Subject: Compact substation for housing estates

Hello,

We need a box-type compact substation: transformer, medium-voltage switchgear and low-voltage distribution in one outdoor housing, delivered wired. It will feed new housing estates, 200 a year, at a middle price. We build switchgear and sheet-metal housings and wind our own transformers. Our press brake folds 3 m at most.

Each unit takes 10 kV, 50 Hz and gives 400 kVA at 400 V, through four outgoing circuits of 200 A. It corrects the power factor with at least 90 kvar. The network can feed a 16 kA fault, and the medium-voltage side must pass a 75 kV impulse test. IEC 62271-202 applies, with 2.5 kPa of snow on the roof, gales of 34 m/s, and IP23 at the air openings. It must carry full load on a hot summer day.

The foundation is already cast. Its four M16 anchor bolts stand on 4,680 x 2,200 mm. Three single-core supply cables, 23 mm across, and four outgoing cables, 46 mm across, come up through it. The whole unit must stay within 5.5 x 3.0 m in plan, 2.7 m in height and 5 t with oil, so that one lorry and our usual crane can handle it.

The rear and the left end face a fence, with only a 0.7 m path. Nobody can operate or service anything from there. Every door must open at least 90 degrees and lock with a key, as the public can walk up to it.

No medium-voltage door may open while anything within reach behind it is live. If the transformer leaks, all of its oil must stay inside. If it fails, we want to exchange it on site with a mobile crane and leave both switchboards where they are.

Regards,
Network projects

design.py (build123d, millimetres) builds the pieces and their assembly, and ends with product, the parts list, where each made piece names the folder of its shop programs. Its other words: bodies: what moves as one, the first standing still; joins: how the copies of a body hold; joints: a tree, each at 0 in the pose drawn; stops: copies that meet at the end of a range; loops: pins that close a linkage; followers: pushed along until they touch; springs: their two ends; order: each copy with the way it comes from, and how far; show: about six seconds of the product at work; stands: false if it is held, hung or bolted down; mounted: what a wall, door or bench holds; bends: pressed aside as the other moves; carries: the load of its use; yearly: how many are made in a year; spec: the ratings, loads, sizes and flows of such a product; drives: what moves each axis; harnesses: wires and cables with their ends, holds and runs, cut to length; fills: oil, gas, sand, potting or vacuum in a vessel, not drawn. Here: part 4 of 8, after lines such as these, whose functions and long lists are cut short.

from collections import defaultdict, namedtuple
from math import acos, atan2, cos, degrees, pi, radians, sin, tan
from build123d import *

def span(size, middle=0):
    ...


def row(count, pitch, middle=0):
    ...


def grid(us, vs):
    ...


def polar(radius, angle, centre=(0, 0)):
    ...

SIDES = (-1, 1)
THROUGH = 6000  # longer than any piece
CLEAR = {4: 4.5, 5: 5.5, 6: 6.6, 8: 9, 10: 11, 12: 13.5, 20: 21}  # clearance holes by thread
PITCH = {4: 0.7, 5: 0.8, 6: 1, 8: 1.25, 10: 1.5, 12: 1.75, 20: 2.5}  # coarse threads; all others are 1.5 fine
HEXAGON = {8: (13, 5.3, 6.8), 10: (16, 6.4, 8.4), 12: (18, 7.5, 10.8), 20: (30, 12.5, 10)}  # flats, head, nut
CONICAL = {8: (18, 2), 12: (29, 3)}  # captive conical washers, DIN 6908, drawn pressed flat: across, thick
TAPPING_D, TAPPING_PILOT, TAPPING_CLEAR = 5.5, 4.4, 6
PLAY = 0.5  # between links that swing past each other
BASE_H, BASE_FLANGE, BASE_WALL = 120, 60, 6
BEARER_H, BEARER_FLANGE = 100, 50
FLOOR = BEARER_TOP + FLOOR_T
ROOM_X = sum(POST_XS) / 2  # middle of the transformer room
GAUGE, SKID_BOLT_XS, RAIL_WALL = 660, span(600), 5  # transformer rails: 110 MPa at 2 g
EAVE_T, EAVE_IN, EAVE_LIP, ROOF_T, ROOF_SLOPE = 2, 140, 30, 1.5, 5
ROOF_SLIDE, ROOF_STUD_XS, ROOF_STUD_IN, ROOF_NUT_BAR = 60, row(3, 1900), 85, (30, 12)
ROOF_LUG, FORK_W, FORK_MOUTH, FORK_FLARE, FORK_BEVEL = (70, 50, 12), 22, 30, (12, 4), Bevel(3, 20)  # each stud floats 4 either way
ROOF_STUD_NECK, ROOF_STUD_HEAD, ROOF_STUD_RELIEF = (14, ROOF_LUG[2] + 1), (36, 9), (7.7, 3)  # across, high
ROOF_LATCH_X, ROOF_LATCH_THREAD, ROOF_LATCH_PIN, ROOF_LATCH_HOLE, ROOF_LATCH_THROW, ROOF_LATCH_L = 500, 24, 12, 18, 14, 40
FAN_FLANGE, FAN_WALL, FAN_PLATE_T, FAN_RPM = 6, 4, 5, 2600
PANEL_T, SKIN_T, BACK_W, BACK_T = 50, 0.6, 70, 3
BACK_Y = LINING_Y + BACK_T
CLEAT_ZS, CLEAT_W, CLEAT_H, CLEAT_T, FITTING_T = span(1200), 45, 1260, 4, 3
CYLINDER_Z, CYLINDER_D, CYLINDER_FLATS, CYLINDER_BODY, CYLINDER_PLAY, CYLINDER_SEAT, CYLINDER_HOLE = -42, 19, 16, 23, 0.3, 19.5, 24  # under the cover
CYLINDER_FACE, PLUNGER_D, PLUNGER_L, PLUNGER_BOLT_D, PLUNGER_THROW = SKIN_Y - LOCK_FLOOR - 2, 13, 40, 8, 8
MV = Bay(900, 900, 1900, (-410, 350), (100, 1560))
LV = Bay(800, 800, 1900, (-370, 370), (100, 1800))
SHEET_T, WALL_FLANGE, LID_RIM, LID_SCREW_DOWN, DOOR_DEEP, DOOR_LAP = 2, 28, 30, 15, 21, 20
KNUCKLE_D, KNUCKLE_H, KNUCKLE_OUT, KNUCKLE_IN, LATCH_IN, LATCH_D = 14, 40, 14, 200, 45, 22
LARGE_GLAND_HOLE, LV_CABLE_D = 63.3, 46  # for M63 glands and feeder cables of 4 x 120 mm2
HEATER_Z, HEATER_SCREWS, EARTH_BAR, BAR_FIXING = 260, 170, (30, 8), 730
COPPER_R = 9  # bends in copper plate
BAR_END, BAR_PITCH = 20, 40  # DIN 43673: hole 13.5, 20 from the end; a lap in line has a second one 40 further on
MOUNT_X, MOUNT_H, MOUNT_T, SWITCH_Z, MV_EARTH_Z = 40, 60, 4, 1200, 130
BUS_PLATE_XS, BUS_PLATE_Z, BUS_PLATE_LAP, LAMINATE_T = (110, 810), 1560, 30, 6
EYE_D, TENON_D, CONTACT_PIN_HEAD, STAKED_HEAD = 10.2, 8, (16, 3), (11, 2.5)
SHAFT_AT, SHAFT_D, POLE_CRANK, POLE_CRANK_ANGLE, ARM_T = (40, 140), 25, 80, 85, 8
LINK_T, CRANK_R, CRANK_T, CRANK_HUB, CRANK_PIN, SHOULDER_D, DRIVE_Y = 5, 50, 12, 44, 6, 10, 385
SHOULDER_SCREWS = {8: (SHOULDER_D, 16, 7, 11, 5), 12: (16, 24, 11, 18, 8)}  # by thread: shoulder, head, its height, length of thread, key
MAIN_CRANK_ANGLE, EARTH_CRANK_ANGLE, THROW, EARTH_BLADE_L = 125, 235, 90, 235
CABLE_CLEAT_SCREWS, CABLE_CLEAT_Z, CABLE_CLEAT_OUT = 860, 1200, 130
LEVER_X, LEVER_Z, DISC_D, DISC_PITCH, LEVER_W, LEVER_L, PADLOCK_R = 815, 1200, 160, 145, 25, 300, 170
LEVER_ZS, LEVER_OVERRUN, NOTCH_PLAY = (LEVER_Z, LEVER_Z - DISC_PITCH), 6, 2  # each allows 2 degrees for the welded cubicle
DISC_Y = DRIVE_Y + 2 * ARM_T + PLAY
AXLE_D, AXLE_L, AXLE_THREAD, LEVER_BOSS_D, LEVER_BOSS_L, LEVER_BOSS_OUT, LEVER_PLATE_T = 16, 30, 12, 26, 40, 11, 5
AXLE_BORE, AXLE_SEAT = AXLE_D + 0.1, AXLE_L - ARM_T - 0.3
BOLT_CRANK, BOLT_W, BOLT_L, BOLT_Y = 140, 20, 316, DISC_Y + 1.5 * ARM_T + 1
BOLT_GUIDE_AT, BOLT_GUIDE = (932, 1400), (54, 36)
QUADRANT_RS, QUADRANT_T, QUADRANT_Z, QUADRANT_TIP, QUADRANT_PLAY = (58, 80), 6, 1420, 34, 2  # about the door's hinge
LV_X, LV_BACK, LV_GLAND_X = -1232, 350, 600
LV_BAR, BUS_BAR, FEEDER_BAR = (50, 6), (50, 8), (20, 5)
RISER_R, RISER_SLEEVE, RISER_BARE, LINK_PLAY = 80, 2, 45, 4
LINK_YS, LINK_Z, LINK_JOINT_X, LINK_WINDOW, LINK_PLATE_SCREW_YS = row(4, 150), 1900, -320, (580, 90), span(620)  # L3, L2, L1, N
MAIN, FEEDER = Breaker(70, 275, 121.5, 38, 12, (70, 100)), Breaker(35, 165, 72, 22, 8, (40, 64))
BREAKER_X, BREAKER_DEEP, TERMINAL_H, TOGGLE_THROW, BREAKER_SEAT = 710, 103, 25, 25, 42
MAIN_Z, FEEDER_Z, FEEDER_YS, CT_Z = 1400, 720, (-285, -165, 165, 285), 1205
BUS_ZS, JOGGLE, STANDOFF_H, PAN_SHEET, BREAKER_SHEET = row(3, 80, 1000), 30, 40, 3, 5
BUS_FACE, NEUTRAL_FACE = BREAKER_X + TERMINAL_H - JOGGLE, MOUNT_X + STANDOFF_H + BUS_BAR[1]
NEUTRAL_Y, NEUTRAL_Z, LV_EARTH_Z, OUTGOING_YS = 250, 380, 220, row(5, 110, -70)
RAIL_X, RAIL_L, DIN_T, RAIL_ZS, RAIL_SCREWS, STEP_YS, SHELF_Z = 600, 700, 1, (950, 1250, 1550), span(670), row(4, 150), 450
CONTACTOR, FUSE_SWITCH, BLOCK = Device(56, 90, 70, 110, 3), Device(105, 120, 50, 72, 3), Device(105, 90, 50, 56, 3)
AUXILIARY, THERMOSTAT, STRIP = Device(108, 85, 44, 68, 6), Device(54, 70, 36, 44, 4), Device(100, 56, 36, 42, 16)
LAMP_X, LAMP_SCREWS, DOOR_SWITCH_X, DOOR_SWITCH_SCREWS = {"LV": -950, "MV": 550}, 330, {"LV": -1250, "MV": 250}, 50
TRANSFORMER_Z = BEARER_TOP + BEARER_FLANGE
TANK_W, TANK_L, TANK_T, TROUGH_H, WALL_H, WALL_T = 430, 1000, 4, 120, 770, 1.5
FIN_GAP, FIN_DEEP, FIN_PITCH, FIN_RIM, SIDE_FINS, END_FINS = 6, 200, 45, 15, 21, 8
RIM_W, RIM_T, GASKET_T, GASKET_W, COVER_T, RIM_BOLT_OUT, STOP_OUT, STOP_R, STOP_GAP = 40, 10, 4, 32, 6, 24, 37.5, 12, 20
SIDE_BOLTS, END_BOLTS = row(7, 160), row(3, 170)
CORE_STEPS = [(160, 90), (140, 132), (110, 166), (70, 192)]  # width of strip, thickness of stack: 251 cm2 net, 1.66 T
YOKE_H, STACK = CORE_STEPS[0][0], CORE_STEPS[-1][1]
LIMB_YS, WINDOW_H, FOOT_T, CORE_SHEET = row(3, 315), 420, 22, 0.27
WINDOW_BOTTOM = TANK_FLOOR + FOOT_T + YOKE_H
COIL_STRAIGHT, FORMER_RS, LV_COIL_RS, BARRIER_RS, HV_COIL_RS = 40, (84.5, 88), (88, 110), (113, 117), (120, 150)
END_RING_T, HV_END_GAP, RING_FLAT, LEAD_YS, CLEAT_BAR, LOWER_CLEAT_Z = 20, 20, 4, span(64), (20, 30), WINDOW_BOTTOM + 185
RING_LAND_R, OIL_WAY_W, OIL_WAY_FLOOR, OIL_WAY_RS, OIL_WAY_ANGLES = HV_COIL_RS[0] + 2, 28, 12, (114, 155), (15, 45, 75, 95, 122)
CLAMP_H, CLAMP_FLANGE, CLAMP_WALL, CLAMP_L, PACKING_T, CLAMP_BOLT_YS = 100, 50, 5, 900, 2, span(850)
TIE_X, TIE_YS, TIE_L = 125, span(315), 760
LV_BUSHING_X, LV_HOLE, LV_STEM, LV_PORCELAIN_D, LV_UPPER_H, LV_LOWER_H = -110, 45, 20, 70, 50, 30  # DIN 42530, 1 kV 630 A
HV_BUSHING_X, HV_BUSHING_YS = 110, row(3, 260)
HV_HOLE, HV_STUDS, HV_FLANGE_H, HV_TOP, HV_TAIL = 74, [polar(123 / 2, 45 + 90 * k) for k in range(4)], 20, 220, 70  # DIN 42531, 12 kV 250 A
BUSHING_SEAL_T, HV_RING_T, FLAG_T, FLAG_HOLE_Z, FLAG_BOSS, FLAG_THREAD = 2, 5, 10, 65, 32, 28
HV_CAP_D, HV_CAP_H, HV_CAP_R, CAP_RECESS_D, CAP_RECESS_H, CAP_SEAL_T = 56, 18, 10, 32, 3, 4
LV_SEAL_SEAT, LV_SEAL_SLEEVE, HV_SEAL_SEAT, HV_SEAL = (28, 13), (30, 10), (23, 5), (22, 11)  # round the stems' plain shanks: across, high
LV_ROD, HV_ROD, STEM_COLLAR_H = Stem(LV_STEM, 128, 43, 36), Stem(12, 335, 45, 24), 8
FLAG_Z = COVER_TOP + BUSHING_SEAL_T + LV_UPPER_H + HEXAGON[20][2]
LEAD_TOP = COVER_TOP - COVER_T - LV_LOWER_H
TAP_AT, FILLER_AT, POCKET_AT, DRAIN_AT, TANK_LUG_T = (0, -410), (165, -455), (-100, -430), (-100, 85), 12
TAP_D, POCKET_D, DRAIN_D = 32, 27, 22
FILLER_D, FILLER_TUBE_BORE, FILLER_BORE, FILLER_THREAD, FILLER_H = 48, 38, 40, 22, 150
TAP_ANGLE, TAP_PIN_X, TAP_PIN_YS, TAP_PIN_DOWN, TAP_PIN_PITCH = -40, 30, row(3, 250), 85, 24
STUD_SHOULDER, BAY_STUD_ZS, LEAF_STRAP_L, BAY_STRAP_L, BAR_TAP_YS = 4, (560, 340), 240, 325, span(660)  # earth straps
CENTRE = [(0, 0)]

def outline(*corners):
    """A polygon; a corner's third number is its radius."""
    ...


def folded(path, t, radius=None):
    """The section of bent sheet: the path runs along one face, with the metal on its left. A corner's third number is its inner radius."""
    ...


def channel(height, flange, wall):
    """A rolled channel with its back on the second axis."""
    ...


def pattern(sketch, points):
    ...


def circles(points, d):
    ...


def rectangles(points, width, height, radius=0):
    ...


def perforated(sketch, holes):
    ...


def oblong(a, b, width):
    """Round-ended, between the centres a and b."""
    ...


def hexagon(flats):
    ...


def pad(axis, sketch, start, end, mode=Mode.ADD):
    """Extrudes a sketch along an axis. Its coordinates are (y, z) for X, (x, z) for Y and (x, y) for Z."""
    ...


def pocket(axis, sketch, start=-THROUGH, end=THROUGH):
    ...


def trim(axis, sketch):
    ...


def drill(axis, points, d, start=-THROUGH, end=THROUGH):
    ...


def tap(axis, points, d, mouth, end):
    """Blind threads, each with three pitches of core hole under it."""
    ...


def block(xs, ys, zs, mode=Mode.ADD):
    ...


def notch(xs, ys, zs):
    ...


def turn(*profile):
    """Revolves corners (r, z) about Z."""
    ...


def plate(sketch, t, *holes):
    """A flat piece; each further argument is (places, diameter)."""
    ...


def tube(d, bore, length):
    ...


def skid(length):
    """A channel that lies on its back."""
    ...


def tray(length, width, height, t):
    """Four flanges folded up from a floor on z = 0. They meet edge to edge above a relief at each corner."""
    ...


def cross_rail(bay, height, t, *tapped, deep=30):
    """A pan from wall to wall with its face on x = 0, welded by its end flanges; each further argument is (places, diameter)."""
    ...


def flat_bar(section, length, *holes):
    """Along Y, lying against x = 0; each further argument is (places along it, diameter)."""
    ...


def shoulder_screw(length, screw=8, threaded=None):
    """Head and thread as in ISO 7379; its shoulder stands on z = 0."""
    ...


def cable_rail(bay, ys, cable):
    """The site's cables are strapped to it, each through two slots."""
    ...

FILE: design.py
def make_lever_boss():
    """Its face lies on z = 0. The axle's shoulder goes into the bore."""
    with BuildPart() as p:
        pad("Z", circles(CENTRE, LEVER_BOSS_D), -LEVER_BOSS_L, 0)
        drill("Z", CENTRE, AXLE_THREAD)
        drill("Z", CENTRE, AXLE_D, -AXLE_SEAT, 0)
    return p.part


def make_lever_axle():
    return shoulder_screw(AXLE_L, AXLE_THREAD)


def lever_disc(pin_angle, notch_angle):
    return plate(circles(CENTRE, DISC_D), ARM_T, (CENTRE, AXLE_BORE), ([polar(CRANK_R, pin_angle)], 8), ([polar(DISC_PITCH, notch_angle)], DISC_D + 2 * NOTCH_PLAY))


def make_switch_disc():
    return lever_disc(MAIN_CRANK_ANGLE, THROW - 90)


def make_earthing_disc():
    return lever_disc(EARTH_CRANK_ANGLE, 90)


def make_hand_lever():
    return plate(rectangles([(LEVER_L / 2 + 10, 0)], LEVER_L - 20, LEVER_W), ARM_T, ([(PADLOCK_R, 0)], 9), ([(BOLT_CRANK, 0)], 8))


def make_lever_grip():
    with BuildPart() as p:
        pad("X", rectangles([(0, ARM_T / 2)], LEVER_W + 5, ARM_T + 5, 4), LEVER_L - 80, LEVER_L + 3)
        notch((0, LEVER_L), span(LEVER_W), (0, ARM_T))
    return p.part


def make_padlock_plate():
    eyes = [polar(PADLOCK_R, side * THROW / 2, (LEVER_X, z)) for side, z in grid(SIDES, LEVER_ZS)]
    (x, low), (_, high) = min(eyes), max(eyes)
    return plate(outline((MV.depth, low - 18), (x + 18, low - 18, 10), (x + 18, high + 18, 10), (MV.depth, high + 18)), LEVER_PLATE_T, (eyes, 9))


def make_door_interlock_tab():
    """It lies behind the earthing lever until that is raised."""
    return plate(rectangles([(20, (DISC_Y - ARM_T - MV.door_ys[1] - 30) / 2)], 40, DISC_Y - ARM_T - MV.door_ys[1] + 30), LEVER_PLATE_T)


def make_interlock_bolt():
    return plate(outline((BOLT_L, -BOLT_W / 2, 3), (BOLT_L, BOLT_W / 2, 3), (-BOLT_W / 2, BOLT_W / 2, 9), (-BOLT_W / 2, -BOLT_W / 2, 9)), ARM_T, (CENTRE, EYE_D))


def make_interlock_screw():
    return shoulder_screw(10, threaded=ARM_T)


def make_interlock_guide():
    slot = rectangles([(BOLT_GUIDE_AT[0] - MV.depth, 0)], BOLT_W + 2.5, ARM_T + 2)
    return plate(perforated(rectangles([(BOLT_GUIDE[0] / 2, 0)], *BOLT_GUIDE), slot), LEVER_PLATE_T)


def make_door_quadrant():
    inner, outer = QUADRANT_RS
    with BuildPart() as p:
        pad("Z", perforated(circles(CENTRE, 2 * outer), circles(CENTRE, 2 * inner)), 0, QUADRANT_T)
        notch((-outer, DOOR_DEEP - KNUCKLE_OUT), (0, outer), (0, QUADRANT_T))
        notch((-outer, QUADRANT_TIP), (-outer, 0), (0, QUADRANT_T))
    return p.part


# ---------------------------------------------------------------- LV board


def breaker_screws(size):
    z = size.height / 2 - size.recess - 10
    return grid(span(size.pitch), (-z, z)) if size is MAIN else [(-size.pitch / 2, -z), (size.pitch / 2, z)]


def breaker_terminals(size):
    return grid(row(3, size.pitch), span(2 * size.terminal))


def breaker_threads(size):
    return [thread(size.screw, (TERMINAL_H, y, z), (5, y, z)) for y, z in breaker_terminals(size)]


def breaker_case(size):
    with BuildPart() as p:
        pad("X", rectangles(CENTRE, 3 * size.pitch, size.height, 3), 0, BREAKER_DEEP)
        pad("X", rectangles(CENTRE, *size.nose, 3), BREAKER_DEEP, BREAKER_DEEP + 10)
        pocket("X", rectangles(grid(row(3, size.pitch), span(size.height)), size.pitch - 8, 2 * size.recess), TERMINAL_H, BREAKER_DEEP)
        pocket("X", rectangles(CENTRE, size.nose[0] / 2 + 0.4, TOGGLE_THROW + 14), BREAKER_DEEP - 10, BREAKER_DEEP + 10)
        drill("X", breaker_terminals(size), size.screw, 5, TERMINAL_H)
        drill("X", breaker_screws(size), CLEAR[5])
        drill("X", breaker_screws(size), 11, BREAKER_SEAT, BREAKER_DEEP)
    return p.part


def breaker_toggle(size):
    with BuildPart() as p:
        pad("Y", outline((-10, -7), (12, -7), (34, -4, 3), (34, 6, 3), (12, 7), (-10, 7)), *span(size.nose[0] / 2))
    return p.part


def make_main_breaker():
    return breaker_case(MAIN)


def make_main_breaker_toggle():
    return breaker_toggle(MAIN)


def make_feeder_breaker():
    return breaker_case(FEEDER)


def make_feeder_breaker_toggle():
    return breaker_toggle(FEEDER)


def make_main_breaker_rail():
    return cross_rail(LV, MAIN.height - 20, BREAKER_SHEET, (breaker_screws(MAIN), 5))


def make_feeder_rail():
    return cross_rail(LV, FEEDER.height, BREAKER_SHEET, ([(y + dy, z) for y in FEEDER_YS for dy, z in breaker_screws(FEEDER)], 5))


def make_busbar_rail():
    earth = (LV_EARTH_Z - NEUTRAL_Z) / 2
    return cross_rail(LV, 220, MOUNT_T, (grid(span(BAR_FIXING), [z - BUS_ZS[1] for z in BUS_ZS]), 8), ([(BAR_TAP_YS[0], earth)], CLEAR[10]), (grid(OUTGOING_YS, [earth]), 12))


def make_device_rail():
    return cross_rail(LV, 70, PAN_SHEET, (grid(RAIL_SCREWS, [0]), 5))


def make_capacitor_shelf():
    return cross_rail(LV, 150, PAN_SHEET, (grid(STEP_YS, [0]), CLEAR[12]))


def make_lv_cable_rail():
    return cable_rail(LV, FEEDER_YS, LV_CABLE_D)


def make_standoff_insulator():
    with BuildPart() as p:
        turn((0, -10), (4, -10), (4, 0), (17, 0), (15, STANDOFF_H / 2), (17, STANDOFF_H), (0, STANDOFF_H))
        pad("Z", hexagon(36), *span(12, STANDOFF_H / 2))
        drill("Z", CENTRE, 8, STANDOFF_H - 14, STANDOFF_H)
    return p.part


def distribution_bar(phase):
    taps = [y + row(3, FEEDER.pitch)[phase] for y in FEEDER_YS]
    return flat_bar(BUS_BAR, BAR_FIXING + 2 * BAR_END, (span(BAR_FIXING), CLEAR[8]), (taps, 8), ([row(3, MAIN.pitch)[phase]], CLEAR[12]))


def make_distribution_bar_l1():
    return distribution_bar(0)


def make_distribution_bar_l2():
    return distribution_bar(1)


def make_distribution_bar_l3():
    return distribution_bar(2)


def make_neutral_bar():
    return flat_bar(BUS_BAR, BAR_FIXING + 2 * BAR_END, (span(BAR_FIXING), CLEAR[8]), ([*OUTGOING_YS, NEUTRAL_Y], CLEAR[12]), (BAR_TAP_YS[:1], 8))


def joggled_bar(section, terminal_z, bus_z, screw, end):
    """From a breaker's terminal to a distribution bar, passing in front of the others."""
    way, lap = (1 if terminal_z > bus_z else -1), LV_BAR[0] / 2
    path = [(JOGGLE, terminal_z + way * end), (JOGGLE, bus_z + way * (lap + 3 + JOGGLE)), (0, bus_z + way * (lap + 3)), (0, bus_z - way * BAR_END)]
    with BuildPart() as p:
        pad("Y", folded(path[::way], section[1]), *span(section[0]))
        drill("X", grid([0], (terminal_z, bus_z)), CLEAR[screw])
    return p.part


def make_main_bar_l1():
    return joggled_bar(LV_BAR, MAIN_Z - MAIN.terminal, BUS_ZS[0], MAIN.screw, BAR_END)


def make_main_bar_l2():
    return joggled_bar(LV_BAR, MAIN_Z - MAIN.terminal, BUS_ZS[1], MAIN.screw, BAR_END)


def make_main_bar_l3():
    return joggled_bar(LV_BAR, MAIN_Z - MAIN.terminal, BUS_ZS[2], MAIN.screw, BAR_END)


def make_feeder_bar_l1():
    return joggled_bar(FEEDER_BAR, FEEDER_Z + FEEDER.terminal, BUS_ZS[0], FEEDER.screw, BAR_END / 2)


def make_feeder_bar_l2():
    return joggled_bar(FEEDER_BAR, FEEDER_Z + FEEDER.terminal, BUS_ZS[1], FEEDER.screw, BAR_END / 2)


def make_feeder_bar_l3():
    return joggled_bar(FEEDER_BAR, FEEDER_Z + FEEDER.terminal, BUS_ZS[2], FEEDER.screw, BAR_END / 2)


def angled_bar(reach, drop):
    """An L with its outer corner on the origin, and holes that far along +x and down."""
    with BuildPart() as p:
        pad("Y", folded([(reach + BAR_END, 0), (0, 0), (0, -drop - BAR_END)], LV_BAR[1]), *span(LV_BAR[0]))
        drill("Z", [(reach, 0)], CLEAR[12])
        drill("X", [(0, -drop)], CLEAR[12])
    return p.part


def link_underside():
    return LINK_Z - FLOOR - LV_BAR[1] / 2


def link_ends():
    """In the breaker bay: where the links L1, L2, L3 and N end."""
    return [(LV_BACK - y, at) for y, at in zip([*LINK_YS[2::-1], LINK_YS[3]], [*row(3, MAIN.pitch), NEUTRAL_Y])]


def incoming_bar(phase):
    return angled_bar(BREAKER_X + TERMINAL_H + LV_BAR[1] - link_ends()[phase][0], link_underside() - MAIN_Z - MAIN.terminal)


def make_incoming_bar_l1():
    return incoming_bar(0)


def make_incoming_bar_l2():
    return incoming_bar(1)


def make_incoming_bar_l3():
    return incoming_bar(2)


def make_incoming_bar_n():
    return angled_bar(link_ends()[3][0] - NEUTRAL_FACE, link_underside() - NEUTRAL_Z)


def link_bar(phase):
    reach = LINK_JOINT_X - (LV_X + LV.width / 2 + link_ends()[phase][1])
    return plate(rectangles([((BAR_PITCH - reach) / 2, 0)], reach + BAR_PITCH + 2 * BAR_END, LV_BAR[0]), LV_BAR[1], (grid((BAR_PITCH, 0, -reach), [0]), CLEAR[12]))


def make_link_bar_l1():
    return link_bar(0)


def make_link_bar_l2():
    return link_bar(1)


def make_link_bar_l3():
    return link_bar(2)


def make_link_bar_n():
    return link_bar(3)


def make_link_plate():
    with BuildPart() as p:
        pad("X", rectangles(CENTRE, LINK_WINDOW[0] + 80, LINK_WINDOW[1] + 40, 5), 0, LAMINATE_T)
        pocket("X", rectangles(grid(LINK_YS, [0]), LV_BAR[0] + 2 * LINK_PLAY, LV_BAR[1] + LINK_PLAY, 2))
        drill("X", grid(LINK_PLATE_SCREW_YS, [0]), TAPPING_CLEAR)
    return p.part


def make_current_transformer():
    with BuildPart() as p:
        pad("Z", rectangles(CENTRE, 60, MAIN.pitch - 2, 8), *span(40))
        pocket("Z", rectangles(CENTRE, LV_BAR[1], LV_BAR[0] + 1))
    return p.part


def panel_meter(bezel, case, ticks=0):
    """IEC 61554; its own clips hold it in the door. With ticks, it has a quadrant scale and a pointer."""
    pivot, reach = (bezel / 2 - 16,) * 2, bezel - 36
    with BuildPart() as p:
        pad("Z", rectangles(CENTRE, bezel, bezel, 3), 0, 8)
        pad("Z", rectangles(CENTRE, case, case), -55, 0)
        pocket("Z", rectangles(CENTRE, bezel - 16, bezel - 16, 2), 6, 8)
        if ticks:
            for angle in row(ticks, 90 / (ticks - 1), 225):
                pocket("Z", Pos(pivot) * Rot(0, 0, angle) * rectangles([(reach, 0)], 8, 1), 5.5, 6)
            pad("Z", Pos(pivot) * outline((-2, 4), (0, 5 - reach), (2, 4)), 6, 7)
    return p.part


def make_ammeter():
    return panel_meter(96, 91.6, ticks=7)


def make_voltmeter():
    return panel_meter(96, 91.6, ticks=6)


def make_power_factor_controller():
    return panel_meter(144, 137.6)


def make_pilot_lamp():
    with BuildPart() as p:
        turn((0, -40), (11, -40), (11, 0), (14.5, 0), (14, 11, 5), (0, 12))
    return p.part


def make_din_rail():
    """IEC 60715, 35 x 7.5."""
    with BuildPart() as p:
        pad("Y", folded([(6.5, 17.5), (6.5, 13.5), (0, 13.5), (0, -13.5), (6.5, -13.5), (6.5, -17.5)], DIN_T, 0.8), *span(RAIL_L))
        drill("X", grid(RAIL_SCREWS, [0]), CLEAR[5])
    return p.part


def rail_device(size, handle=None, handles=0, proud=0):
    """With a foot for the IEC 60715 rail, whose back is on x = 0, a well for each terminal screw, and a row of handles on its nose."""
    width, height, shoulder, nose, poles = size
    floor, window, pitch = 7.5, 45, width / poles
    with BuildPart() as p:
        block((3, floor + shoulder), span(width), span(height))
        block((floor, floor + nose), span(width), span(window))
        notch((6.3, floor), span(width), span(35.2))
        notch((0, 6.3), span(width), span(32))
        drill("X", grid(row(poles, pitch), span((height + window) / 2)), min(12, round(pitch / 2)), floor + shoulder - 5, floor + shoulder)
        if handles:
            pad("X", pattern(handle, grid(row(handles, width / handles), [0])), floor + nose, floor + nose + proud)
    return p.part


def make_capacitor_contactor():
    return rail_device(CONTACTOR, rectangles(CENTRE, 14, 10), 1, 2)


def make_capacitor_fuse_switch():
    return rail_device(FUSE_SWITCH, rectangles(CENTRE, 28, 38), FUSE_SWITCH.poles, 6)


def make_distribution_block():
    return rail_device(BLOCK)


def make_auxiliary_breaker():
    return rail_device(AUXILIARY, rectangles([(0, 6)], 12, 8), AUXILIARY.poles, 9)


def make_thermostat():
    return rail_device(THERMOSTAT, circles(CENTRE, 20), 2, 4)


def make_terminal_strip():
    return rail_device(STRIP)


def make_capacitor():
    with BuildPart() as p:
        turn((0, -16), (6, -16), (6, 0), (58, 0, 4), (58, 230, 3), (0, 230))
        block(span(40), span(60), (230, 265))
    return p.part


def make_room_lamp():
    with BuildPart() as p:
        block(span(LAMP_SCREWS + 24), (0, 4), span(44))
        pad("X", outline((4, -22), (44, -22, 18), (44, 22, 18), (4, 22)), *span(LAMP_SCREWS - 30))
        drill("Y", grid(span(LAMP_SCREWS), [0]), CLEAR[5])
    return p.part


def make_door_switch():
    with BuildPart() as p:
        block(span(DOOR_SWITCH_SCREWS + 18), (0, 4), span(30))
        block(span(30), (0, 30), (-75, 15))
        pad("Y", circles([(0, -60)], 8), BACK_Y - BASE_FLANGE, 0)
        drill("Y", grid(span(DOOR_SWITCH_SCREWS), [0]), CLEAR[5])
    return p.part


# ---------------------------------------------------------------- transformer


def make_tank_skid():
    return skid(SKID_BOLT_XS[1] * 2 + 80)


def make_tank_trough():
    with BuildPart() as p:
        tray(TANK_W + 2 * TANK_T, TANK_L + 2 * TANK_T, TROUGH_H, TANK_T)  # the corners are seal-welded
        drill("Y", [(DRAIN_AT[0], DRAIN_AT[1] - BEARER_FLANGE)], DRAIN_D + 0.2, -THROUGH, 0)
    return p.part


def fin_wall(length, count):
    """Along X, with hollow fins toward +y."""
    fins = grid(row(count, FIN_PITCH), [WALL_H / 2])
    with BuildPart() as p:
        block(span(length), (0, WALL_T), (0, WALL_H))
        pad("Y", rectangles(fins, FIN_GAP + 2 * WALL_T, WALL_H - 2 * FIN_RIM), 0, FIN_DEEP + WALL_T)
        pocket("Y", rectangles(fins, FIN_GAP, WALL_H - 2 * FIN_RIM - 2 * WALL_T), 0, FIN_DEEP)
    return p.part


def make_side_fin_wall():
    return fin_wall(TANK_L + 2 * WALL_T, SIDE_FINS)


def make_end_fin_wall():
    return fin_wall(TANK_W, END_FINS)


def make_tank_rim():
    with BuildPart() as p:
        pad("Z", rectangles(CENTRE, TANK_W + 2 * RIM_W, TANK_L + 2 * RIM_W, 10), 0, RIM_T)
        pocket("Z", rectangles(CENTRE, TANK_W, TANK_L, 3))
        drill("Z", rim_bolts(), 10)
    return p.part


def rim_bolts():
    return grid(span(TANK_W + 2 * RIM_BOLT_OUT), SIDE_BOLTS) + grid(END_BOLTS, span(TANK_L + 2 * RIM_BOLT_OUT))


def tie_rods():
    return grid(span(2 * TIE_X), TIE_YS)


def make_tank_gasket():
    with BuildPart() as p:
        pad("Z", rectangles(CENTRE, TANK_W + 2 * GASKET_W, TANK_L + 2 * GASKET_W, 8), 0, GASKET_T + 1)  # squeezed by a fifth
        pocket("Z", rectangles(CENTRE, TANK_W + 4, TANK_L + 4, 5))
        drill("Z", rim_bolts(), CLEAR[10])
    return p.part


def make_gasket_stop():
    """Square wire round the gasket, on which the cover is drawn down. Water runs out between its ends."""
    def ring(by):
        return rectangles(CENTRE, TANK_W + 2 * (STOP_OUT + by), TANK_L + 2 * (STOP_OUT + by), STOP_R + by)

    with BuildPart() as p:
        pad("Z", perforated(ring(GASKET_T / 2), ring(-GASKET_T / 2)), 0, GASKET_T)
        notch(span(STOP_GAP), (0, -THROUGH), (0, GASKET_T))
    return p.part


def make_tank_cover():
    return plate(rectangles(CENTRE, TANK_W + 2 * RIM_W + 10, TANK_L + 2 * RIM_W + 10, 10), COVER_T, (rim_bolts(), CLEAR[10]), (tie_rods(), CLEAR[12]),
                 (grid([LV_BUSHING_X], LINK_YS), LV_HOLE), (grid([HV_BUSHING_X], HV_BUSHING_YS), HV_HOLE),
                 ([TAP_AT], TAP_D + 0.5), ([FILLER_AT], FILLER_BORE), ([POCKET_AT], POCKET_D + 0.2))


def make_tank_lug():
    """It stands between two tie rods, so that the core's weight doesn't bend the cover."""
    half = [(TIE_X - 22, 0), (TIE_X - 22, 10), (28, 85, 25)]
    return plate(outline(*half, *[(-x, *rest) for x, *rest in half[::-1]]), TANK_LUG_T, ([(0, 52)], 32))


def make_filler_pipe():
    with BuildPart() as p:
        pad("Z", circles(CENTRE, FILLER_D), 0, FILLER_H)
        drill("Z", CENTRE, FILLER_TUBE_BORE)
        tap("Z", CENTRE, FILLER_BORE, FILLER_H, FILLER_H - FILLER_THREAD)
    return p.part


def make_relief_valve():
    with BuildPart() as p:
        turn((0, -18), (FILLER_BORE / 2, -18), (FILLER_BORE / 2, 0), (28, 0), (28, 70), (36, 70), (36, 105, 10), (0, 105))
    return p.part


def make_thermometer():
    with BuildPart() as p:
        turn((0, -110), (7, -110), (7, -12), (POCKET_D / 2, -12), (POCKET_D / 2, 0), (19, 0), (19, 12), (7, 12), (7, 45), (0, 45))
        pad("Y", circles([(0, 75)], 70), *span(22))
    return p.part


def make_drain_valve():
    with BuildPart() as p:
        turn((0, -TANK_T), (DRAIN_D / 2, -TANK_T), (DRAIN_D / 2, 0), (15, 0), (15, 35), (21, 35), (21, 65, 4), (0, 65))
        pad("Z", hexagon(36), 0, 14)
    return p.part


def make_core_limb():
    with BuildPart() as p:
        for width, stack in CORE_STEPS:
            pad("Z", rectangles(CENTRE, stack, width), 0, WINDOW_H)
    return p.part


def make_core_yoke():
    """Below z = 0, flat toward the window."""
    with BuildPart() as p:
        for width, stack in CORE_STEPS:
            block(span(stack), span(2 * LIMB_YS[2] + width), (-width, 0))
    return p.part


def make_core_foot():
    return plate(rectangles(CENTRE, TANK_W - 20, 2 * LIMB_YS[2] + YOKE_H), FOOT_T)


def make_yoke_packing():
    return plate(rectangles(CENTRE, CLAMP_H, CLAMP_L), PACKING_T, (grid([0], CLAMP_BOLT_YS), CLEAR[12]))


def make_yoke_clamp():
    with BuildPart() as p:
        pad("Y", channel(CLAMP_H, CLAMP_FLANGE, CLAMP_WALL), *span(CLAMP_L))
        drill("X", grid(CLAMP_BOLT_YS, [0]), CLEAR[12])
        drill("Z", grid([TIE_X - STACK / 2 - PACKING_T], TIE_YS), CLEAR[12])
    return p.part


def make_tie_rod():
    return studding(12, TIE_L)


def studding(d, length):
    with BuildPart() as p:
        pad("Z", circles(CENTRE, d), -length, 0)
    return p.part


def make_sealing_cap_nut():
    with BuildPart() as p:
        pad("Z", hexagon(18), 0, 10)
        turn((0, 10), (8.5, 10), (8.5, 22, 7), (0, 22))
        drill("Z", CENTRE, 12, 0, 16)
    return p.part


def oval(radius):
    return oblong((-COIL_STRAIGHT / 2, 0), (COIL_STRAIGHT / 2, 0), 2 * radius)


def oval_tube(radii, end_gap):
    """It stands in the window, that far from each yoke."""
    with BuildPart() as p:
        pad("Z", oval(radii[1]), end_gap, WINDOW_H - end_gap)
        pocket("Z", oval(radii[0]))
    return p.part


def make_coil_former():
    return oval_tube(FORMER_RS, END_RING_T)


def make_lv_winding():
    return oval_tube(LV_COIL_RS, END_RING_T)


def make_coil_barrier():
    return oval_tube(BARRIER_RS, END_RING_T)


def make_hv_winding():
    return oval_tube(HV_COIL_RS, END_RING_T + HV_END_GAP)


def end_ring_outline():
    """Open toward -x, where the LV leads leave, and flat toward +x for the cleat."""
    r = HV_COIL_RS[1]
    with BuildSketch(mode=Mode.PRIVATE) as sketch:
        add(oval(r))
        add(oval(FORMER_RS[0]), mode=Mode.SUBTRACT)
        add(rectangles([(-r, 0)], 2 * r, 2 * LEAD_YS[1] + LV_BAR[0] + 16), mode=Mode.SUBTRACT)
        add(rectangles([(COIL_STRAIGHT / 2 + r, 0)], 2 * RING_FLAT, r), mode=Mode.SUBTRACT)
        fillet([corner for corner in sketch.vertices() if 1 < abs(corner.Y) < FORMER_RS[0] - 1], 5)
    return sketch.sketch


def oil_ways():
    angles = sorted(side * angle for side, angle in grid(SIDES, OIL_WAY_ANGLES))
    return [oblong(*(polar(r, angle, (span(COIL_STRAIGHT)[abs(angle) < 90], 0)) for r in OIL_WAY_RS), OIL_WAY_W) for angle in angles]


def make_coil_end_ring():
    """The HV coil stands on blocks. The grooves between them lead the oil to its duct, and under the barrier to the LV coil's."""
    with BuildPart() as p:
        pad("Z", end_ring_outline(), 0, END_RING_T + HV_END_GAP)
        pocket("Z", oval(RING_LAND_R), END_RING_T, THROUGH)
        for groove in oil_ways():
            pocket("Z", groove, OIL_WAY_FLOOR, THROUGH)
    return p.part


def make_lead_cleat():
    """It lies along the coils; the HV leads are taped to it."""
    return plate(rectangles([(CLEAT_BAR[0] / 2, 0)], CLEAT_BAR[0], CLAMP_L + 20), CLEAT_BAR[1])


def lead_sheet(x, *strips):
    """Copper that leaves the windings' top, rises at x and turns in under the bushings; the strips are its outline in (y, z)."""
    low = WINDOW_BOTTOM + WINDOW_H - END_RING_T
    pad("Y", folded([(LV_BUSHING_X + 24, LEAD_TOP), (x, LEAD_TOP), (x, low), (-COIL_STRAIGHT / 2 - LV_COIL_RS[0], low)], LV_BAR[1], COPPER_R), *span(TANK_L))
    with BuildSketch(mode=Mode.PRIVATE) as shape:
        add(strips)
    trim("X", shape.sketch)


def phase_lead(k):
    low, w = WINDOW_BOTTOM + WINDOW_H - END_RING_T, LV_BAR[0]
    start, end = LIMB_YS[k] + LEAD_YS[0] + w / 2, LINK_YS[k] + w / 2
    with BuildPart() as p:
        lead_sheet(-166, folded([(start, low), (start, low + 60), (end, LEAD_TOP - 50), (end, LEAD_TOP)], w, 5))
        drill("Z", [(LV_BUSHING_X, LINK_YS[k])], CLEAR[20], LEAD_TOP - LV_BAR[1], LEAD_TOP)
    return p.part


def make_winding_lead_l3():
    return phase_lead(0)


def make_winding_lead_l2():
    return phase_lead(1)


def make_winding_lead_l1():
    return phase_lead(2)


def make_star_bar():
    low, w = WINDOW_BOTTOM + WINDOW_H - END_RING_T, LV_BAR[0]
    tabs = rectangles([(y + LEAD_YS[1], low + w / 2) for y in LIMB_YS], w, w)
    bridge = rectangles([(LEAD_YS[1], low + w)], 2 * LIMB_YS[2] + w, w)
    riser = rectangles([(LINK_YS[3], (low + w + LEAD_TOP) / 2)], w, LEAD_TOP - low - w)
    with BuildPart() as p:
        lead_sheet(-186, tabs, bridge, riser)
        drill("Z", [(LV_BUSHING_X, LINK_YS[3])], CLEAR[20], LEAD_TOP - LV_BAR[1], LEAD_TOP)
    return p.part


def make_lv_porcelain():
    bore, (seat, deep), r = LV_STEM / 2 + 1, LV_SEAL_SEAT, LV_PORCELAIN_D / 2
    with BuildPart() as p:
        turn((bore, deep), (seat / 2, deep), (seat / 2, 0, 2), (r, 0, 2), (r, 16, 5), (r - 10, 24, 5), (r - 2, 34, 3), (r - 10, LV_UPPER_H, 4), (bore, LV_UPPER_H))
    return p.part


def make_lv_inner_porcelain():
    bore, spigot, r = LV_STEM / 2 + 1, LV_HOLE / 2 - 1, LV_PORCELAIN_D / 2
    with BuildPart() as p:
        turn((bore, PLAY - COVER_T), (spigot, PLAY - COVER_T, 1), (spigot, 0), (r, 0, 2), (r, LV_LOWER_H, 2), (bore, LV_LOWER_H))
    return p.part


def make_lv_bushing_seal():
    """Its flange seals on the cover and its sleeve on the stem, each squeezed by a fifth."""
    bore, r, t, (sleeve, high) = LV_STEM / 2, LV_PORCELAIN_D / 2 - 2, BUSHING_SEAL_T + 0.5, LV_SEAL_SLEEVE
    with BuildPart() as p:
        turn((bore, 0), (r, 0), (r, t), (sleeve / 2, t), (sleeve / 2, high, 2), (bore, high))
    return p.part


def stem(rod):
    with BuildPart() as p:
        pad("Z", circles(CENTRE, rod.collar), -STEM_COLLAR_H, 0)
        pad("Z", circles(CENTRE, rod.d), 0, rod.length)
    return p.part


def make_lv_stem():
    return stem(LV_ROD)


def make_hv_stem():
    return stem(HV_ROD)


def make_lv_flag():
    with BuildPart() as p:
        block(span(FLAG_BOSS), span(LV_BAR[0]), (0, FLAG_HOLE_Z - BAR_END - 2))
        block(span(FLAG_T), span(LV_BAR[0]), (0, FLAG_HOLE_Z + BAR_END))
        tap("Z", CENTRE, LV_STEM, 0, FLAG_THREAD)
        drill("X", [(0, FLAG_HOLE_Z)], CLEAR[12])
    return p.part


def make_transformer_riser():
    """Loose copper strips in a sleeve. They take up tolerance, heat and transport shocks, so that the bushings bear none."""
    reach, drop = ROOM_X + LV_BUSHING_X - FLAG_T / 2 - LINK_JOINT_X, FLOOR + link_underside() - TRANSFORMER_Z - FLAG_Z - FLAG_HOLE_Z
    (wide, t), skin = LV_BAR, RISER_SLEEVE
    with BuildPart() as p:
        pad("Y", folded([(reach + BAR_END, 0), (0, 0), (0, -drop - BAR_END)], t, RISER_R), *span(wide))
        pad("Y", folded([(reach - BAR_PITCH - RISER_BARE, skin), (-skin, skin), (-skin, RISER_BARE - drop)], t + 2 * skin, RISER_R - skin), *span(wide + 2 * skin))
        drill("Z", grid((reach, reach - BAR_PITCH), [0]), CLEAR[12])
        drill("X", [(0, -drop)], CLEAR[12])
    return p.part


def make_hv_porcelain():
    bore, neck, spigot = 7, 32, HV_HOLE / 2 - 2
    sheds = [corner for z in (75, 125, 175) for corner in ((neck, z, 4), (68, z - 6, 3), (68, z + 3, 3), (neck, z + 22, 8))]
    with BuildPart() as p:
        turn((bore, -HV_TAIL), (spigot - 6, -HV_TAIL, 3), (spigot, -12), (spigot, 0), (55, 0, 2), (55, HV_FLANGE_H, 2), (neck, HV_FLANGE_H),
             *sheds, (neck, HV_TOP, 4), (bore, HV_TOP))
        drill("Z", CENTRE, HV_SEAL_SEAT[0], HV_TOP - HV_SEAL_SEAT[1], HV_TOP)
    return p.part


def make_hv_bushing_seal():
    return tube(106, HV_HOLE - 5.5, BUSHING_SEAL_T + 0.5)


def make_hv_clamp_ring():
    with BuildPart() as p:
        pad("Z", circles(CENTRE, 150), 0, HV_RING_T)
        pocket("Z", oblong((0, 0), (100, 0), 66))
        drill("Z", HV_STUDS, CLEAR[10])
    return p.part


def make_weld_stud_m10x40():
    return plate(circles(CENTRE, 10), 40)


def make_hv_cap():
    with BuildPart() as p:
        turn((6, 0), (HV_CAP_D / 2, 0), (HV_CAP_D / 2, HV_CAP_H, HV_CAP_R), (6, HV_CAP_H))
        drill("Z", CENTRE, CAP_RECESS_D, 0, CAP_RECESS_H)
    return p.part


def make_hv_cap_seal():
    return tube(HV_SEAL[0], HV_ROD.d, HV_SEAL[1])  # squeezed by a fifth, it fills its seat and grips the stem


def make_tap_switch():
    with BuildPart() as p:
        turn((0, -70), (26, -70), (26, 0), (TAP_D / 2, 0), (TAP_D / 2, 22), (0, 22))
        block(span(36), (-26, 350 - TAP_AT[1]), span(40, -TAP_PIN_DOWN))
        pad("X", circles([(y + dy - TAP_AT[1], -TAP_PIN_DOWN) for y, dy in grid(TAP_PIN_YS, row(6, TAP_PIN_PITCH))], 8), 18, TAP_PIN_X)
        drill("Z", CENTRE, 14.2, -20, 22)
    return p.part


def make_tap_switch_knob():
    with BuildPart() as p:
        turn((0, -20), (7, -20), (7, 22), (14, 22), (14, 30), (0, 30))
        pad("Z", oblong((-9, 0), (9, 0), 9), 30, 52)
    return p.part


def make_tap_switch_nut():
    return plate(hexagon(44), 8, (CENTRE, TAP_D))


def make_cable_bracket():
    foot, leg = CABLE_CLEAT_SCREWS / 2 + 15, CABLE_CLEAT_SCREWS / 2 - 30
    half = [(0, -foot), (0, -leg), (FITTING_T - CABLE_CLEAT_OUT, -leg)]
    with BuildPart() as p:
        pad("Z", folded(half + [(x, -y) for x, y in half[::-1]], FITTING_T), *span(30))
        drill("X", grid(span(CABLE_CLEAT_SCREWS), [0]), TAPPING_CLEAR)
        pocket("X", rectangles([(y + dy, 0) for y, dy in grid(HV_BUSHING_YS, span(16))], 6, 14))  # for the cable ties
    return p.part


# ---------------------------------------------------------------- bill of materials

S235, S355, DC01, GALV, BOLT_STEEL = "mild steel S235", "structural steel S355", "steel DC01", "galvanised steel DX51D", "bolt steel 23MnB4"
STAINLESS, EXTRUDED, COPPER, SPRING_COPPER, BRASS = "stainless steel 304", "aluminium 6063-T6", "copper ETP", "beryllium copper", "brass C360"
GREY, GREEN, WHITE, LIGHT, TANK = "#cfcfc8 paint", "#2c6646 paint", "#eef1f3 paint", "#d5d8d4 paint", "#6f7f86 paint"
ZINC, TINNED = "zinc steel", "tin"
FAN = f"axial fan 225 x 225 x 80 with external-rotor motor 230 V 45 W, {FAN_RPM} rpm, 900 m3/h, thermal cut-out and finger guard"

ROOF_LATCH = f"spring-loaded indexing plunger M{ROOF_LATCH_THREAD} x 1.5 with rest position, pin {ROOF_LATCH_PIN}, throw {ROOF_LATCH_THROW}"
KEY_LOCK = f"push-button lock {CYLINDER_D} for doors {PANEL_T} thick, with pin-tumbler cylinder and sprung bolt {PLUNGER_BOLT_D}, throw {PLUNGER_THROW}, keyed alike"


def made(folder, material, finish, **more):
    return {"folder": folder, "material": material, "finish": finish, **more}


def bought(name, finish=None, **more):
    return {"bought": name, **({"finish": finish} if finish else {}), **more}


def thread(d, start, end, male=False):
    """Between two points, or two heights on the piece's axis."""
    start, end = (p if isinstance(p, tuple) else (0, 0, p) for p in (start, end))
    return {"male": male, "d": d, "pitch": PITCH.get(d, 1.5), "from": start, "to": end}


def bought_bar_bolt(d, length, grams):
    return bought(f"DIN 6900-5 hexagon screw M{d}x{length}, 8.8, with captive conical washer", ZINC, material=BOLT_STEEL, grams=grams,
                  threads=[thread(d, 0, CONICAL[d][1] - length, male=True)])


def bought_shoulder_screw(length, grams, screw=8):
    shoulder, _, _, threaded, _ = SHOULDER_SCREWS[screw]
    return bought(f"{'ISO 7379' if length >= 16 else 'short'} shoulder screw {shoulder} x {length}, M{screw}, 12.9, with locking patch", "steel", material="alloy steel 42CrMo4",
                  grams=grams, threads=[thread(screw, 0, -threaded, male=True)])


PIECES = {
    "Bolt M10x16": bought("ISO4017 M10x16"),
    "Bolt M10x20": bought("ISO4017 M10x20"),
    "Bolt M12x30": bought("ISO4017 M12x30"),
    "Bolt M12x230": bought("ISO4017 M12x230"),
    "Nut M10": bought("ISO4032 M10"),
    "Nut M12": bought("ISO4032 M12"),
    "Nut M20": bought("ISO4035 M20", "brass"),
    "Bar bolt M8x20": bought_bar_bolt(8, 20, grams=16),
    "Bar bolt M12x25": bought_bar_bolt(12, 25, grams=48),
    "Bar bolt M12x35": bought_bar_bolt(12, 35, grams=56),
    "Bar nut M12": bought("hexagon nut M12, 8, with captive conical washer", ZINC, material=BOLT_STEEL, grams=28, threads=[thread(12, 0, CONICAL[12][1] + HEXAGON[12][2])]),
    "Earthing ball": bought("ball stud 20 for portable earths, M12x32", TINNED, material=BRASS, grams=120, threads=[thread(12, 0, -32, male=True)]),
    "Cap screw M10x20": bought("ISO4762 M10x20"),
    "Screw M4x60": bought("DIN 7985 pan head screw M4x60", ZINC, material=S235, grams=6, threads=[thread(4, 0, -60, male=True)]),
    "Screw M5x10": bought("ISO7045 M5x10"),
    "Screw M5x16": bought("ISO7045 M5x16"),
    "Screw M5x20": bought("ISO7045 M5x20"),
    "Screw M5x50": bought("ISO7045 M5x50"),
    "Tapping screw": bought("TAPPING 5.5x16"),
    "Edging rivet": bought("ISO 15977 blind rivet 4x8", "aluminium", material=EXTRUDED, grams=0.5, set=True),
    "Fitting rivet": bought("ISO 15979 blind rivet 4x10", ZINC, material=S235, grams=1.2, set=True),
    "Base side rail": made("base_side_rail", S235, GREY),
    "Base end rail": made("base_end_rail", S235, GREY),
    "Anchor lug": made("anchor_lug", S235, GREY),
    "Pan bearer": made("pan_bearer", S235, GREY),
    "Floor bearer": made("floor_bearer", S235, GREY),
    "Transformer rail": made("transformer_rail", S235, GREY),
    "Rail sleeve": made("rail_sleeve", S235, GREY),
    "Lifting pin": made("lifting_pin", S355, GREY),
    "Pin gusset": made("pin_gusset", S235, GREY),
    "Earth boss": made("earth_boss", STAINLESS, "stainless steel"),
    "Oil pan": made("oil_pan", S235, GREY),
    "LV floor": made("lv_floor", S235, GREY),
    "MV floor": made("mv_floor", S235, GREY),
    "Floor vent": made("floor_vent", S235, GREY),
    "Post": made("post", S235, GREY),
    "Corner post": made("corner_post", S235, GREY),
    "Head side rail": made("head_side_rail", S235, GREY),
    "Head end rail": made("head_end_rail", S235, GREY),
    "Cross tie": made("cross_tie", S235, GREY),
    "LV room lacing bar": made("lv_room_lacing_bar", S235, GREY),
    "MV room lacing bar": made("mv_room_lacing_bar", S235, GREY),
    "MV lamp lacing bar": made("mv_lamp_lacing_bar", S235, GREY),
    "Conduit": made("conduit", "PVC", "#8a8f94 plastic"),
    "Earth stud": bought("earth stud M6 on a weld-on base 30, with captive nut", "stainless steel", material=STAINLESS, grams=18),
    "Roof lug": made("roof_lug", S235, GREY),
    "Roof latch lug": made("roof_latch_lug", S235, GREY),
    "Roof latch": bought(ROOF_LATCH, "stainless steel", material=STAINLESS, grams=110, threads=[thread(ROOF_LATCH_THREAD, 0, 1 - ROOF_LUG[2], male=True)]),
    "Roof latch pin": bought(ROOF_LATCH, "stainless steel", material=STAINLESS, grams=90),
    "Roof cone": made("roof_cone", S235, GREY),
    "Panel cleat": made("panel_cleat", S235, GREY),
    "LV partition": made("lv_partition", GALV, ZINC),
    "MV partition": made("mv_partition", GALV, ZINC),
    "Mesh barrier": made("mesh_barrier", DC01, "#d9b526 paint"),
    "Side eave": made("side_eave", DC01, GREY),
    "Short side eave": made("short_side_eave", DC01, GREY),
    "End eave": made("end_eave", DC01, GREY),
    "Roof lifting bar": made("roof_lifting_bar", S235, GREY),
    "Sling bar": made("sling_bar", S355, GREY),
    "Stop pin": bought("ISO 8752 spring pin 6x40", "stainless steel", material="stainless spring steel 301", grams=6),
    "Lifting bar cap": made("lifting_bar_cap", S235, GREY),
    "Roof nut plate": made("roof_nut_plate", S235, GREY),
    "Roof stud": made("roof_stud", S355, ZINC, threads=[thread(10, -ROOF_STUD_RELIEF[1], -EAVE_T - ROOF_NUT_BAR[1], male=True)]),
    "Roof truss": made("roof_truss", S235, GREY),
    "Hip truss": made("hip_truss", S235, GREY),
    "Roof side sheet": made("roof_side_sheet", DC01, GREY),
    "Roof hip sheet": made("roof_hip_sheet", DC01, GREY),
    "LV ceiling": made("lv_ceiling", GALV, ZINC),
    "Ceiling": made("ceiling", GALV, ZINC),
    "Fan ceiling": made("fan_ceiling", GALV, ZINC),
    "MV ceiling": made("mv_ceiling", GALV, ZINC),
    "Fan plate": made("fan_plate", S235, ZINC),
    "Roof insulation": made("roof_insulation", "foam", "#e8e2c8 plastic"),
    "Roof fan": bought(FAN, "black plastic", grams=1350),
    "Fan impeller": bought(FAN, "black plastic", grams=550),
    "Left hinge stile": made("left_hinge_stile", EXTRUDED, WHITE),
    "Right hinge stile": made("right_hinge_stile", EXTRUDED, WHITE),
    "Lock stile": made("lock_stile", EXTRUDED, WHITE),
    "Left wall stile": made("left_wall_stile", EXTRUDED, WHITE),
    "Right wall stile": made("right_wall_stile", EXTRUDED, WHITE),
    "Meeting stile": made("meeting_stile", EXTRUDED, WHITE),
    "LV left skin": made("lv_left_skin", GALV, GREEN),
    "LV left core": made("lv_left_core", "foam", "#e8e2c8 plastic"),
    "LV left lining": made("lv_left_lining", GALV, WHITE),
    "LV left rail": made("lv_left_rail", EXTRUDED, WHITE),
    "LV left top rail": made("lv_left_top_rail", EXTRUDED, WHITE),
    "LV left seal": bought("EPDM sponge strip, hollow, 13 x 10, 3.5 m", "black rubber", material="foam", grams=70),
    "LV right skin": made("lv_right_skin", GALV, GREEN),
    "LV right core": made("lv_right_core", "foam", "#e8e2c8 plastic"),
    "LV right lining": made("lv_right_lining", GALV, WHITE),
    "LV right rail": made("lv_right_rail", EXTRUDED, WHITE),
    "LV right top rail": made("lv_right_top_rail", EXTRUDED, WHITE),
    "LV right seal": bought("EPDM sponge strip, hollow, 13 x 10, 5.9 m", "black rubber", material="foam", grams=120),
    "TR left skin": made("tr_left_skin", GALV, GREEN),
    "TR left core": made("tr_left_core", "foam", "#e8e2c8 plastic"),
    "TR left lining": made("tr_left_lining", GALV, WHITE),
    "TR left rail": made("tr_left_rail", EXTRUDED, WHITE),
    "TR left top rail": made("tr_left_top_rail", EXTRUDED, WHITE),
    "TR left seal": bought("EPDM sponge strip, hollow, 13 x 10, 3.0 m", "black rubber", material="foam", grams=60),
    "TR right skin": made("tr_right_skin", GALV, GREEN),
    "TR right core": made("tr_right_core", "foam", "#e8e2c8 plastic"),
    "TR right lining": made("tr_right_lining", GALV, WHITE),
    "TR right rail": made("tr_right_rail", EXTRUDED, WHITE),
    "TR right top rail": made("tr_right_top_rail", EXTRUDED, WHITE),
    "TR right seal": bought("EPDM sponge strip, hollow, 13 x 10, 5.7 m", "black rubber", material="foam", grams=110),
    "MV left skin": made("mv_left_skin", GALV, GREEN),
    "MV left core": made("mv_left_core", "foam", "#e8e2c8 plastic"),
    "MV left lining": made("mv_left_lining", GALV, WHITE),
    "MV left rail": made("mv_left_rail", EXTRUDED, WHITE),
    "MV left top rail": made("mv_left_top_rail", EXTRUDED, WHITE),
    "MV left seal": bought("EPDM sponge strip, hollow, 13 x 10, 4.2 m", "black rubber", material="foam", grams=80),
    "MV right skin": made("mv_right_skin", GALV, GREEN),
    "MV right core": made("mv_right_core", "foam", "#e8e2c8 plastic"),
    "MV right lining": made("mv_right_lining", GALV, WHITE),
    "MV right rail": made("mv_right_rail", EXTRUDED, WHITE),
    "MV right top rail": made("mv_right_top_rail", EXTRUDED, WHITE),
    "MV right seal": bought("EPDM sponge strip, hollow, 13 x 10, 6.2 m", "black rubber", material="foam", grams=120),
    "MV wall skin": made("mv_wall_skin", GALV, GREEN),
    "MV wall core": made("mv_wall_core", "foam", "#e8e2c8 plastic"),
    "MV wall lining": made("mv_wall_lining", GALV, WHITE),
    "MV wall rail": made("mv_wall_rail", EXTRUDED, WHITE),
    "MV wall seal": bought("EPDM sponge strip, hollow, 13 x 10, 6.4 m", "black rubber", material="foam", grams=130),
    "LV wall skin": made("lv_wall_skin", GALV, GREEN),
    "LV wall core": made("lv_wall_core", "foam", "#e8e2c8 plastic"),
    "LV wall lining": made("lv_wall_lining", GALV, WHITE),
    "LV wall rail": made("lv_wall_rail", EXTRUDED, WHITE),
    "LV wall seal": bought("EPDM sponge strip, hollow, 13 x 10, 7.4 m", "black rubber", material="foam", grams=150),
    "TR wall skin": made("tr_wall_skin", GALV, GREEN),
    "TR wall core": made("tr_wall_core", "foam", "#e8e2c8 plastic"),
    "TR wall lining": made("tr_wall_lining", GALV, WHITE),
    "TR wall rail": made("tr_wall_rail", EXTRUDED, WHITE),
    "TR wall seal": bought("EPDM sponge strip, hollow, 13 x 10, 6.8 m", "black rubber", material="foam", grams=140),
    "End wall skin": made("end_wall_skin", GALV, GREEN),
    "End wall core": made("end_wall_core", "foam", "#e8e2c8 plastic"),
    "End wall lining": made("end_wall_lining", GALV, WHITE),
    "End wall rail": made("end_wall_rail", EXTRUDED, WHITE),
    "End wall seal": bought("EPDM sponge strip, hollow, 13 x 10, 8.4 m", "black rubber", material="foam", grams=170),
    "Louvre rail": made("louvre_rail", EXTRUDED, "aluminium"),
    "Louvre stile": made("louvre_stile", EXTRUDED, "aluminium"),
    "Louvre slat": made("louvre_slat", EXTRUDED, "aluminium"),
    "Louvre screen": made("louvre_screen", "aluminium 5052-H32", "aluminium"),
    "Room plate": made("room_plate", "aluminium 5052-H32", "#e9e4dc paint"),
    "Warning plate": made("warning_plate", "aluminium 5052-H32", "#e9e4dc paint"),
    "Hinge arm": made("hinge_arm", S355, ZINC),
    "Hinge pin": made("hinge_pin", STAINLESS, "stainless steel"),
    "Wind stay": made("wind_stay", S235, ZINC),
    "Stay bracket": made("stay_bracket", S235, ZINC),
    "Stay post": made("stay_post", S235, GREY),
    "Wing screw": bought("DIN 316 wing screw M8x16", ZINC, material=S235, grams=24, threads=[thread(8, 0, -16, male=True)]),
    "Stay rivet": bought("RIVET 6x7.5"),
    "Rod rivet": bought("RIVET 6x7.5"),
    "Catch rivet": bought("RIVET 3x20"),
    "Shoot bolt case": bought("shoot bolt 10 x 190 with spring detent", ZINC, material=S235, grams=160),
    "Shoot bolt": bought("shoot bolt 10 x 190 with spring detent", ZINC, material=S235, grams=125),
    "Lock case": made("lock_case", "aluminium 6061-T6", "#c4c5c1 paint"),
    "Lock cover": made("lock_cover", "aluminium 6061-T6", "#c4c5c1 paint"),
    "Cover pin": bought("ISO2338 4x80"),
    "Cover washer": bought("DIN137 M4"),
    "Cover catch": made("cover_catch", "aluminium 5052-H32", "#c4c5c1 paint"),
    "Padlock staple": made("padlock_staple", STAINLESS, "stainless steel", set=True),
    "Lock handle": made("lock_handle", STAINLESS, "stainless steel"),
    "Lock cylinder": bought(KEY_LOCK, "chrome", material=BRASS, grams=120),
    "Lock plunger": bought(KEY_LOCK, "chrome", material=BRASS, grams=50),
    "Spindle clip": bought("DIN6799 9"),
    "Lock back plate": made("lock_back_plate", S235, ZINC),
    "Lock cam": made("lock_cam", S355, ZINC),
    "Upper lock rod": made("upper_lock_rod", S235, ZINC),
    "Lower lock rod": made("lower_lock_rod", S235, ZINC),
    "Rod guide": made("rod_guide", S235, ZINC),
    "MV board floor": made("mv_board_floor", DC01, LIGHT),
    "LV board floor": made("lv_board_floor", DC01, LIGHT),
    "MV board back": made("mv_board_back", DC01, LIGHT),
    "LV board back": made("lv_board_back", DC01, LIGHT),
    "MV end wall": made("mv_end_wall", DC01, LIGHT),
    "LV end wall": made("lv_end_wall", DC01, LIGHT),
    "LV divider": made("lv_divider", DC01, LIGHT),
    "LV link wall": made("lv_link_wall", DC01, LIGHT),
    "MV divider": made("mv_divider", DC01, LIGHT),
    "LV front": made("lv_front", DC01, LIGHT),
